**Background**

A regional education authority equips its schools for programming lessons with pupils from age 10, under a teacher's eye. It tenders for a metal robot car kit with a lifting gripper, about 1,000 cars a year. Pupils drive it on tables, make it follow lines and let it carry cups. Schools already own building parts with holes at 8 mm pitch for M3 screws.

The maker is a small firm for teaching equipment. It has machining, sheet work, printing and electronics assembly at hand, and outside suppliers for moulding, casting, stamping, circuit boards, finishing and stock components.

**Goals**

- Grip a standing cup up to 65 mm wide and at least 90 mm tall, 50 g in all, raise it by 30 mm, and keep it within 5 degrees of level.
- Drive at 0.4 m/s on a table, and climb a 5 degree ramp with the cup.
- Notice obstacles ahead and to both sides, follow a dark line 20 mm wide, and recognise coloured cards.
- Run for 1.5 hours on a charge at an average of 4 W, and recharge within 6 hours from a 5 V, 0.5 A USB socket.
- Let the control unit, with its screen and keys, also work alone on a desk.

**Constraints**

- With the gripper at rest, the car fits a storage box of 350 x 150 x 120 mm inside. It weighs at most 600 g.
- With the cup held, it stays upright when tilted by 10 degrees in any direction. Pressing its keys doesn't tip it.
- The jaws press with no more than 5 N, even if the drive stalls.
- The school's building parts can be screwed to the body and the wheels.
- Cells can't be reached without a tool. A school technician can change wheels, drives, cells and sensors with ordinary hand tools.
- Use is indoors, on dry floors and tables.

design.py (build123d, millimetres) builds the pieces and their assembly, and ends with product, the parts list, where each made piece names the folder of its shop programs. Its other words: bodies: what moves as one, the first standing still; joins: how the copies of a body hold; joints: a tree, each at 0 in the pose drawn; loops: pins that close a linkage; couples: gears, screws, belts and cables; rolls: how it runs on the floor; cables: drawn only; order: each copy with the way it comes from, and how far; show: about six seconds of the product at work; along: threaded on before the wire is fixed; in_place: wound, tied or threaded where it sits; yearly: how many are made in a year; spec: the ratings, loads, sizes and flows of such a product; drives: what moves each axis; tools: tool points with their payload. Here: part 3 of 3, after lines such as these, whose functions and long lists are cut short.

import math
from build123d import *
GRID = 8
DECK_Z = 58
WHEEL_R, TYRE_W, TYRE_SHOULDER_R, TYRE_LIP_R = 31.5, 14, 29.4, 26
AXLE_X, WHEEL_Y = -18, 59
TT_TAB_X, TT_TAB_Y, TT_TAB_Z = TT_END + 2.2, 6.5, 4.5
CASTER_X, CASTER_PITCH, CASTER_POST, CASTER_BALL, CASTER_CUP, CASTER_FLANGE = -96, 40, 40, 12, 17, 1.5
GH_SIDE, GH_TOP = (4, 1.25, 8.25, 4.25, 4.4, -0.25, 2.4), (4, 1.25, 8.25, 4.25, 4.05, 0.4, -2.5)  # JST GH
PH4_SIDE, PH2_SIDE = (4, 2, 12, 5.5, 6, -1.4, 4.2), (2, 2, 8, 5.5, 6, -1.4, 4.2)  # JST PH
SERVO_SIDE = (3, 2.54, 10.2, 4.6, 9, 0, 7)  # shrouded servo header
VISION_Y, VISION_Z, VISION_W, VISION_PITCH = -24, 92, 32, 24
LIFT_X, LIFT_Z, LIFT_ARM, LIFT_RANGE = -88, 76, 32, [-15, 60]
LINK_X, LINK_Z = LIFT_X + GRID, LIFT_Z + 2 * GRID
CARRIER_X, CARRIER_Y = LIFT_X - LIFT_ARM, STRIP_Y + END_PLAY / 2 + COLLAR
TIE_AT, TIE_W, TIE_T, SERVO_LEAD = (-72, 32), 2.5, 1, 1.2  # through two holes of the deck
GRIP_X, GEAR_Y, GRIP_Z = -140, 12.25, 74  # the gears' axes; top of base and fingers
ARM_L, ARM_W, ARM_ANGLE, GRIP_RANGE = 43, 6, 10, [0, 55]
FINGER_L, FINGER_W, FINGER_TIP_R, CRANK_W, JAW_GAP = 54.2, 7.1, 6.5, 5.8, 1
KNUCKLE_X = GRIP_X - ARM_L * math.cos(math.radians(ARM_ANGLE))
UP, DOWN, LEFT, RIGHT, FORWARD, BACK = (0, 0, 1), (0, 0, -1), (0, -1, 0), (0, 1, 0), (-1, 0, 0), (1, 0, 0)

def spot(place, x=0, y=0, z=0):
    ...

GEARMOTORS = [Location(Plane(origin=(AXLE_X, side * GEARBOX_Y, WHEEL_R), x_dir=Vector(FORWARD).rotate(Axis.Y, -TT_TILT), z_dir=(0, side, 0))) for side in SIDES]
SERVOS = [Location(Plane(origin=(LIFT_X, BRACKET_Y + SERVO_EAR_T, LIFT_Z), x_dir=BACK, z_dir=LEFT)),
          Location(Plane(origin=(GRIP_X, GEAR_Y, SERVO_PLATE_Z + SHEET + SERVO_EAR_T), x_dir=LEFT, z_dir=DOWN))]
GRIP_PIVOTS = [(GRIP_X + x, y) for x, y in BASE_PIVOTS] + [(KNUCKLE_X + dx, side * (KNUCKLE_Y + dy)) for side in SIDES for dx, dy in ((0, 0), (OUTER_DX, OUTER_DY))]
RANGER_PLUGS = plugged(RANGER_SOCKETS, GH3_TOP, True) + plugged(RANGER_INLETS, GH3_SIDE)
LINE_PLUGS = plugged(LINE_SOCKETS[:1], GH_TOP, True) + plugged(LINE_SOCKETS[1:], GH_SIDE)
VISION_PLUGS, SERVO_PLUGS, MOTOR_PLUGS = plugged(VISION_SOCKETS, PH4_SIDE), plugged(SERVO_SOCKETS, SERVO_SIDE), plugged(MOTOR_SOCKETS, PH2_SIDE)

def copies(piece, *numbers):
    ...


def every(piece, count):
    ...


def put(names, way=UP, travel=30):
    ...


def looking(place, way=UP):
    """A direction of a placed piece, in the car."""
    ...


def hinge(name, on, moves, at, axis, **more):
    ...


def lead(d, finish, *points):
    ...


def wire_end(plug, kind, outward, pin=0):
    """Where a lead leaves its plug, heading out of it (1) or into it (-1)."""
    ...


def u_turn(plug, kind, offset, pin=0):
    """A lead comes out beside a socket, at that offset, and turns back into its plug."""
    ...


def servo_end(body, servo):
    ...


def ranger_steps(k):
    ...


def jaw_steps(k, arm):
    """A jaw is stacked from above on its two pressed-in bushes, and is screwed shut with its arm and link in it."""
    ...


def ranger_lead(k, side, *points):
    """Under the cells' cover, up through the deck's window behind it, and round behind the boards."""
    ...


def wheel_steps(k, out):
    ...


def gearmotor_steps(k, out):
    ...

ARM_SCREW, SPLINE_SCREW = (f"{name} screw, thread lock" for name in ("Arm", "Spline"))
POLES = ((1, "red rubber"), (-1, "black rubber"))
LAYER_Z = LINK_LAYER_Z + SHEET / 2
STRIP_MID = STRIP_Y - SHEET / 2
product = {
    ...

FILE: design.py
    "joins": [
        *[[f"Tyre-{k}", f"Wheel hub-{k}", "press"] for k in (1, 2)],  # stretched 2% over the rim
        *[[part, f"Ranger board-{k}", "solder"] for k in (1, 2, 3) for part in (*copies("Transducer", 2 * k - 1, 2 * k), f"Ranger socket-{k}")],
        *[[part, "Line board-1", "solder"] for part in (*every("Line sensor", 4), "Sensor socket-1")],
        *[[part, "Expansion board-1", "solder"] for part in (*every("Module port", 5), *every("Ranger port", 3), "Line port-1", *every("Motor socket", 2), *every("Servo socket", 2),
                                                               "Vision socket-2", "Stack socket-1", *every("Cell contact", 4))],
        *[[part, "Controller board-1", "solder"] for part in (*every("Key legs", 7), "Reset key-1", "Module port-6", "Cell socket-1", "Audio jack-1", "Slide switch-1", "Stack header-1", "Display panel-1")],
        *[[part, "Vision board-1", "solder"] for part in (*every("Side key", 2), "Vision socket-1")],
        # The camera sits on an adhesive pad, and its flex plugs into the board; only the bond is listed
        ["Camera-1", "Vision board-1", "glue"], ["Display tape-1", "Controller board-1", "glue"], ["Display frame-1", "Display tape-1", "glue"],
        *[[f"Suppressor-{k}", f"Wheel motor-{k}", "solder"] for k in (1, 2)],
        *[[f"Cell-{k}", f"Cell holder-{k}", "snap"] for k in (1, 2)], ["Cell pad-1", "Cell cover-1", "glue"], *[[nut, "Chassis-1", "press"] for nut in every("Cover nut", 2)], ["Cable tie-1", "Chassis-1", "tie"],
        *[[f"Pivot bush-{k}", plate, "press"] for k, plate in enumerate(["Carrier-1"] * 5 + copies("Lower finger", 1, 1, 2, 2), 1)], ["Link post-1", "Lift bracket-1", "press"],
        *[[f"Jaw liner-{k}", f"Lower finger-{k}", "glue"] for k in (1, 2)],
        *[[f"{kind} plug-{k}", f"{kind} socket-{k}", "press"] for kind, count in (("Ranger", 3), ("Sensor", 1), ("Motor", 2), ("Servo", 2), ("Vision", 2)) for k in range(1, count + 1)],
        *[[f"Ranger plug-{k + 3}", f"Ranger port-{k}", "press"] for k in (1, 2, 3)], ["Sensor plug-2", "Line port-1", "press"],
    ],
    # The servos turn 180 degrees. The ranges of lift and grip are the controller's limits, and are estimates.
    "joints": [
        hinge("left wheel", "frame", "left wheel", (AXLE_X, -WHEEL_Y, WHEEL_R), LEFT),
        hinge("right wheel", "frame", "right wheel", (AXLE_X, WHEEL_Y, WHEEL_R), LEFT),
        hinge("caster", "frame", "caster ball", (CASTER_X, 0, CASTER_BALL / 2), LEFT),  # the ball turns every way in its cup
        hinge("lift", "frame", "lift arm", (LIFT_X, STRIP_MID, LIFT_Z), RIGHT, range=LIFT_RANGE),
        hinge("lift link", "frame", "lift link", (LINK_X, STRIP_MID, LINK_Z), RIGHT),
        hinge("carrier", "lift arm", "carrier", (CARRIER_X, STRIP_MID, LIFT_Z), RIGHT),
        hinge("grip", "carrier", "drive arm", (GRIP_X, GEAR_Y, LAYER_Z), DOWN, range=GRIP_RANGE),
        hinge("driven arm", "carrier", "driven arm", (*GRIP_PIVOTS[0], LAYER_Z), DOWN),
        hinge("left link", "carrier", "left link", (*GRIP_PIVOTS[1], LAYER_Z), UP),
        hinge("right link", "carrier", "right link", (*GRIP_PIVOTS[2], LAYER_Z), UP),
        hinge("left finger", "driven arm", "left finger", (*GRIP_PIVOTS[3], LAYER_Z), UP),
        hinge("right finger", "drive arm", "right finger", (*GRIP_PIVOTS[5], LAYER_Z), UP),
    ],
    "loops": [
        {"between": ["lift link", "carrier"], "at": [CARRIER_X + GRID, STRIP_MID, LINK_Z], "axis": RIGHT},
        {"between": ["left link", "left finger"], "at": [*GRIP_PIVOTS[4], LAYER_Z], "axis": UP},
        {"between": ["right link", "right finger"], "at": [*GRIP_PIVOTS[6], LAYER_Z], "axis": UP},
    ],
    "couples": [{"follows": "driven arm", "drive": "grip", "ratio": -1, "between": ["Driven arm-1", "Drive arm-1"]}],
    "rolls": {"along": FORWARD, "wheels": [["left wheel", "Tyre-1"], ["right wheel", "Tyre-2"], ["caster", "Caster ball-1"]]},
    "drives": [
        # On the 5 V rail the gearmotors give five sixths of their 200 rpm and 0.08 N m. Rated is a quarter of stall for them, and a third for the servos.
        *[{"joint": f"{side} wheel", "by": [f"Gearbox-{k}", f"Wheel shaft-{k}"], "rated": 0.017, "peak": 0.067, "speed": 1000} for k, side in ((1, "left"), (2, "right"))],
        *[{"joint": joint, "by": [f"Servo case-{k}", f"Servo output-{k}"], "rated": 0.06, "peak": peak, "speed": 500} for k, joint, peak in ((1, "lift", 0.18), (2, "grip", 0.113))],  # the gripper's is limited to 0.5 A
    ],
    # At rated torque each jaw presses with 0.7 N, and the liners (friction 0.8) hold 1.1 N: over twice the payload's weight.
    "tools": [{"on": "Jaw liner-2", "at": [KNUCKLE_X - FINGER_L / 2, 0, LAYER_Z], "payload_kg": 0.05}],
    "spec": {"grams": 500, "size": [310, 132, 108], "volts": 7.4, "watts": 4, "run_hours": 1.5},

    # Rails: two cells in series give 7.4 V (6 to 8.4), to 4 A, through a resettable fuse (holds 3.3 A) and a reverse guard to two step-down converters.
    #   The expansion board's slide switch stops both, and with them all drives. There is no brake, fan or stop button.
    #   Drives, 5 V, 5 A: the bridge, the spare supply header and, behind a 2 A fuse, the servos, the gripper's through a 0.5 A limiter. All four drives stalled take 3 A.
    #   Logic, 5 V from a converter of its own, behind a 0.75 A fuse: controller, vision board and a regulator, 0.35 A in all.
    #   Sensors, 3.3 V, 0.25 A from that regulator: rangers, line board and module ports. The controller and the vision board have regulators of their own.
    #   With everything stalled the cells give 2.7 A at 7.4 V and 3 A at 6.8 V, through 220 milliohm of cells, contacts, fuse and guard.
    #   The expansion board's USB socket only charges the cells, at 0.28 A, balanced and watched by a thermistor. While it is live, the controller keeps the drives at rest.
    # Wheel motors (0.83 A stalled): the two bridges of a TB6612FNG (1.2 A each), by a red and a black wire each to Motor plug-1 and -2.
    # Lift and gripper servos (0.8 A stalled; their potentiometers are inside): controller timer outputs, by three-wire leads to Servo plug-1 and -2.
    #   The controller reads the gripper's current at a shunt, and stops closing at 0.27 A, which is its rated torque.
    # Rangers: one pin each for trigger and echo, so that they fire in turn, by three-wire leads from Ranger plug-1, -2, -3 to -4, -5, -6.
    # Line board: I2C, from Sensor plug-1 to -2. Vision board: I2C, from Vision plug-1 to -2. The controller reaches all of them through the 20-pin port.
    "cables": [
        *[lead(1.1, colour, ("frame", spot(GEARMOTORS[0], TT_TAB_X, -pole * TT_TAB_Y, TT_TAB_Z - 0.8), RIGHT), ("frame", (31, 0, 41 + pole), (-0.3, 1, 0)), ("frame", (21 + pole, 18, 50), (-0.5, 0.2, 1)),
               ("frame", (14 + pole, 25, 61.5), (-0.2, 1, 0)), *u_turn(MOTOR_PLUGS[0], PH2_SIDE, (6, 0, -6), pole)) for pole, colour in POLES],
        *[lead(1.1, colour, ("frame", spot(GEARMOTORS[1], TT_TAB_X, pole * TT_TAB_Y, TT_TAB_Z - 0.8), LEFT), ("frame", (20, 23, 46 + pole), (-1, -0.2, 0.3)), ("frame", (3 + pole, 20.6, 56), (-0.2, 0, 1)),
               ("frame", (2 + pole, 26, 61), RIGHT), *u_turn(MOTOR_PLUGS[1], PH2_SIDE, (6, 0, -6), pole)) for pole, colour in POLES],
        ranger_lead(0, -1, ((-63, -16.5, 45.5), BACK)), ranger_lead(1, -1, ((-75, -5, 41), (1, -0.3, 0))), ranger_lead(2, 1, ((-63, 16.5, 45.5), BACK)),
        lead(1.8, "black rubber", wire_end(LINE_PLUGS[0], GH_SIDE, 1), ("frame", (-86, 2, 37), (1, 0.3, 0)), ("frame", (-60, 17, 38), (1, 0.5, 0.2)), ("frame", (-47, 20.6, 56.5), (0.3, 0, 1)),
             ("frame", (-41, 29, 61), (0.5, 1, 0.1)), *u_turn(LINE_PLUGS[1], GH_SIDE, (11, 0, -5))),
        lead(1.2, "black rubber", wire_end(VISION_PLUGS[0], PH4_SIDE, 1), ("frame", (-89, VISION_Y, 63.5), BACK), ("frame", (-73, -6, 61), (0.3, 1, 0)), ("frame", (-68, 30, 64), (0.05, 1, 0.1)),
             ("frame", (-59, 46.5, 70), (1, 0, 0.3)), wire_end(VISION_PLUGS[1], PH4_SIDE, -1)),
        lead(SERVO_LEAD, "black rubber", servo_end("frame", SERVOS[0]), ("frame", (-75, 30, 71), (0.2, 1, -0.9)), ("frame", (-66, 42, 61.5), (1, 0.4, -0.1)), ("frame", (-46, 48, 61.5), BACK),
             ("frame", (-34, 47, 64.5), (1, -0.3, 0.2)), wire_end(SERVO_PLUGS[0], SERVO_SIDE, -1)),
        lead(SERVO_LEAD, "black rubber", servo_end("carrier", SERVOS[1]), ("carrier", (-134.5, 0.7, 98.5), BACK), ("carrier", (-129, 6.5, 97), (0, 1, -0.2)),
             ("carrier", (-125, 31, 91), (0.3, 1, -0.7)), ("frame", (-102, 36, 62), (1, -0.15, -0.4)), ("frame", (TIE_AT[0], TIE_AT[1] + 1.5, DECK_Z + SERVO_LEAD / 2), BACK),
             ("frame", (-58, 39.5, 59), (1, 0.5, 0)), ("frame", (-40, 46, 59), BACK), ("frame", (-22, 45.5, 63), (1, -0.1, 0.4)), wire_end(SERVO_PLUGS[1], SERVO_SIDE, -1)),
    ],
    "order": [
        {"put": ["Chassis-1"]},
        put(every("Cover nut", 2)), put(every("Standoff", 4)), put(every("Deck screw", 4), DOWN),
        *ranger_steps(2),
        {"group": "bracket", "steps": [{"put": ["Lift bracket-1"]}, put("Link post-1", LEFT), put("Lift link-1", LEFT), put("Link screw-1", LEFT), put("Link nut-1", RIGHT)]},
        put("@bracket"), put("Sensor bracket-1"), put(copies("Bracket screw", 2, 4)), put(every("Bracket nut", 2), DOWN),
        {"group": "line", "steps": [{"put": ["Line board-1"]}, put("Sensor socket-1"), put(every("Line sensor", 4), DOWN)]},
        put("@line", DOWN), put(every("Line screw", 2), DOWN), {"put": every("Line nut", 2), "path": [[0, 0, 5], [14, 0, 0], [0, 0, -30]]},
        *ranger_steps(1), *ranger_steps(3),
        put(every("Caster post", 2), DOWN, 60), put(copies("Bracket screw", 1, 3)),
        put(["Caster housing-1", "Caster ball-1"], DOWN), put(every("Caster screw", 2), DOWN),
        put("Tail skid-1", DOWN, 60), put("Skid screw-1"),
        *gearmotor_steps(1, LEFT), *gearmotor_steps(2, RIGHT),
        {"group": "expansion", "steps": [
            {"put": ["Expansion board-1"]}, put([*every("Module port", 5), *every("Ranger port", 3), "Vision socket-2", "Stack socket-1"]),
            put(["Line port-1", *every("Motor socket", 2), *every("Servo socket", 2)], DOWN), *[put([f"Cell holder-{k}", *copies("Cell contact", 2 * k - 1, 2 * k)], DOWN) for k in (1, 2)],
            put(every("Board spacer", 4)), put(every("Spacer washer", 4), DOWN), put(every("Spacer screw", 4), DOWN)]},
        put("@expansion"), put(every("Expansion screw", 4)),

        put(copies("Ranger plug", 4, 5, 6), BACK, 10), put(["Sensor plug-2", *every("Servo plug", 2), *every("Motor plug", 2), "Vision plug-2"], RIGHT, 10),
        {"group": "controller", "steps": [
            {"put": ["Controller board-1"]}, put(["Stack header-1", "Module port-6", "Cell socket-1", "Audio jack-1", "Slide switch-1", "Reset key-1"], DOWN),
            *[put([f"Key-{k}", f"Key cover-{k}", f"Key legs-{k}"]) for k in range(1, 8)], put("Display tape-1"), put(["Display frame-1", "Display panel-1"])]},
        put("@controller"), put(every("Controller screw", 4)),
        {"group": "gripper", "steps": [
            {"put": ["Carrier-1"]}, put(every("Pivot bush", 2), LEFT), put(copies("Pivot bush", 3, 4, 5)),
            {"group": "lift arm", "steps": [{"put": ["Lift arm-1"]}, put("Lift horn-1", RIGHT), put(f"{ARM_SCREW}-1", RIGHT)]},
            put("@lift arm", LEFT), put("Carrier screw-1", LEFT), put("Carrier nut-1", RIGHT),
            *jaw_steps(1, [put("Driven arm-1")]),
            *jaw_steps(2, [{"group": "drive arm", "steps": [{"put": ["Drive arm-1"]}, put("Horn shim-1"), put("Horn-1"), put("Horn screw-1", DOWN), put("Horn nut-1")]}, put("@drive arm")]),
            put("Gripper base-1"), put("Pivot screw-1"), put("Lock nut-2", DOWN), put(every("Servo spacer", 2)),
            {"group": "grip servo", "steps": [{"put": ["Servo plate-1"]}, put(["Servo case-2", "Servo output-2"]), put(copies("Servo screw", 3, 4))]}, put("@grip servo"),
            put(every("Long pivot screw", 2)), put(copies("Lock nut", 1, 3), DOWN), put(f"{SPLINE_SCREW}-2", DOWN)]},
        {"put": ["@gripper"], "path": [[0, 3, 0], [-60, 0, 0]]}, put("Carrier screw-2", LEFT), put("Carrier nut-2", RIGHT),
        put(["Servo case-1", "Servo output-1"], RIGHT), put(copies("Servo screw", 1, 2), RIGHT), put(f"{SPLINE_SCREW}-1", LEFT, 50),
        {"group": "vision", "steps": [{"put": ["Vision board-1"]}, put(["Vision socket-1", "Camera-1", *every("Side key", 2)], FORWARD), put("Vision plug-1", DOWN)]},
        {"put": ["@vision"], "path": [[-2, 0, 0], [0, -40, 0]]}, {"put": every("Vision screw", 2), "path": [[-12, 0, 0], [0, 0, 40]]}, put(every("Vision nut", 2), BACK, 8),
        *wheel_steps(1, LEFT), *wheel_steps(2, RIGHT),
        *[put(f"Ranger plug-{k}", looking(RANGER_PLUGS[k - 1]), 5) for k in (1, 3)], {"put": ["Ranger plug-2"], "path": [[22, 0, 0], [0, 0, -60]]}, {"put": ["Sensor plug-1"], "path": [[0, 0, 5], [22, 0, 0], [0, 0, -60]]},
        {"put": ["Cable tie-1"], "in_place": "tied"}, put(every("Cell", 2), DOWN, 60),
        {"group": "cover", "steps": [{"put": ["Cell cover-1"]}, put("Cell pad-1")]}, put("@cover", DOWN, 60), put(every("Cover screw", 2), DOWN),
    ],
    "show": [
        {"move": {"grip": 50, "lift": -15}, "seconds": 1},
        {"move": {"roll": 120}, "seconds": 1.2},
        {"move": {"grip": 8}, "seconds": 0.7},
        {"move": {"lift": 60}, "seconds": 1},
        {"move": {"roll": 0}, "seconds": 1.2},
        {"move": {"lift": 0}, "seconds": 0.8},
        {"move": {"grip": 45}, "seconds": 0.6},
        {"move": {"grip": 0}, "seconds": 0.6},
    ],
}
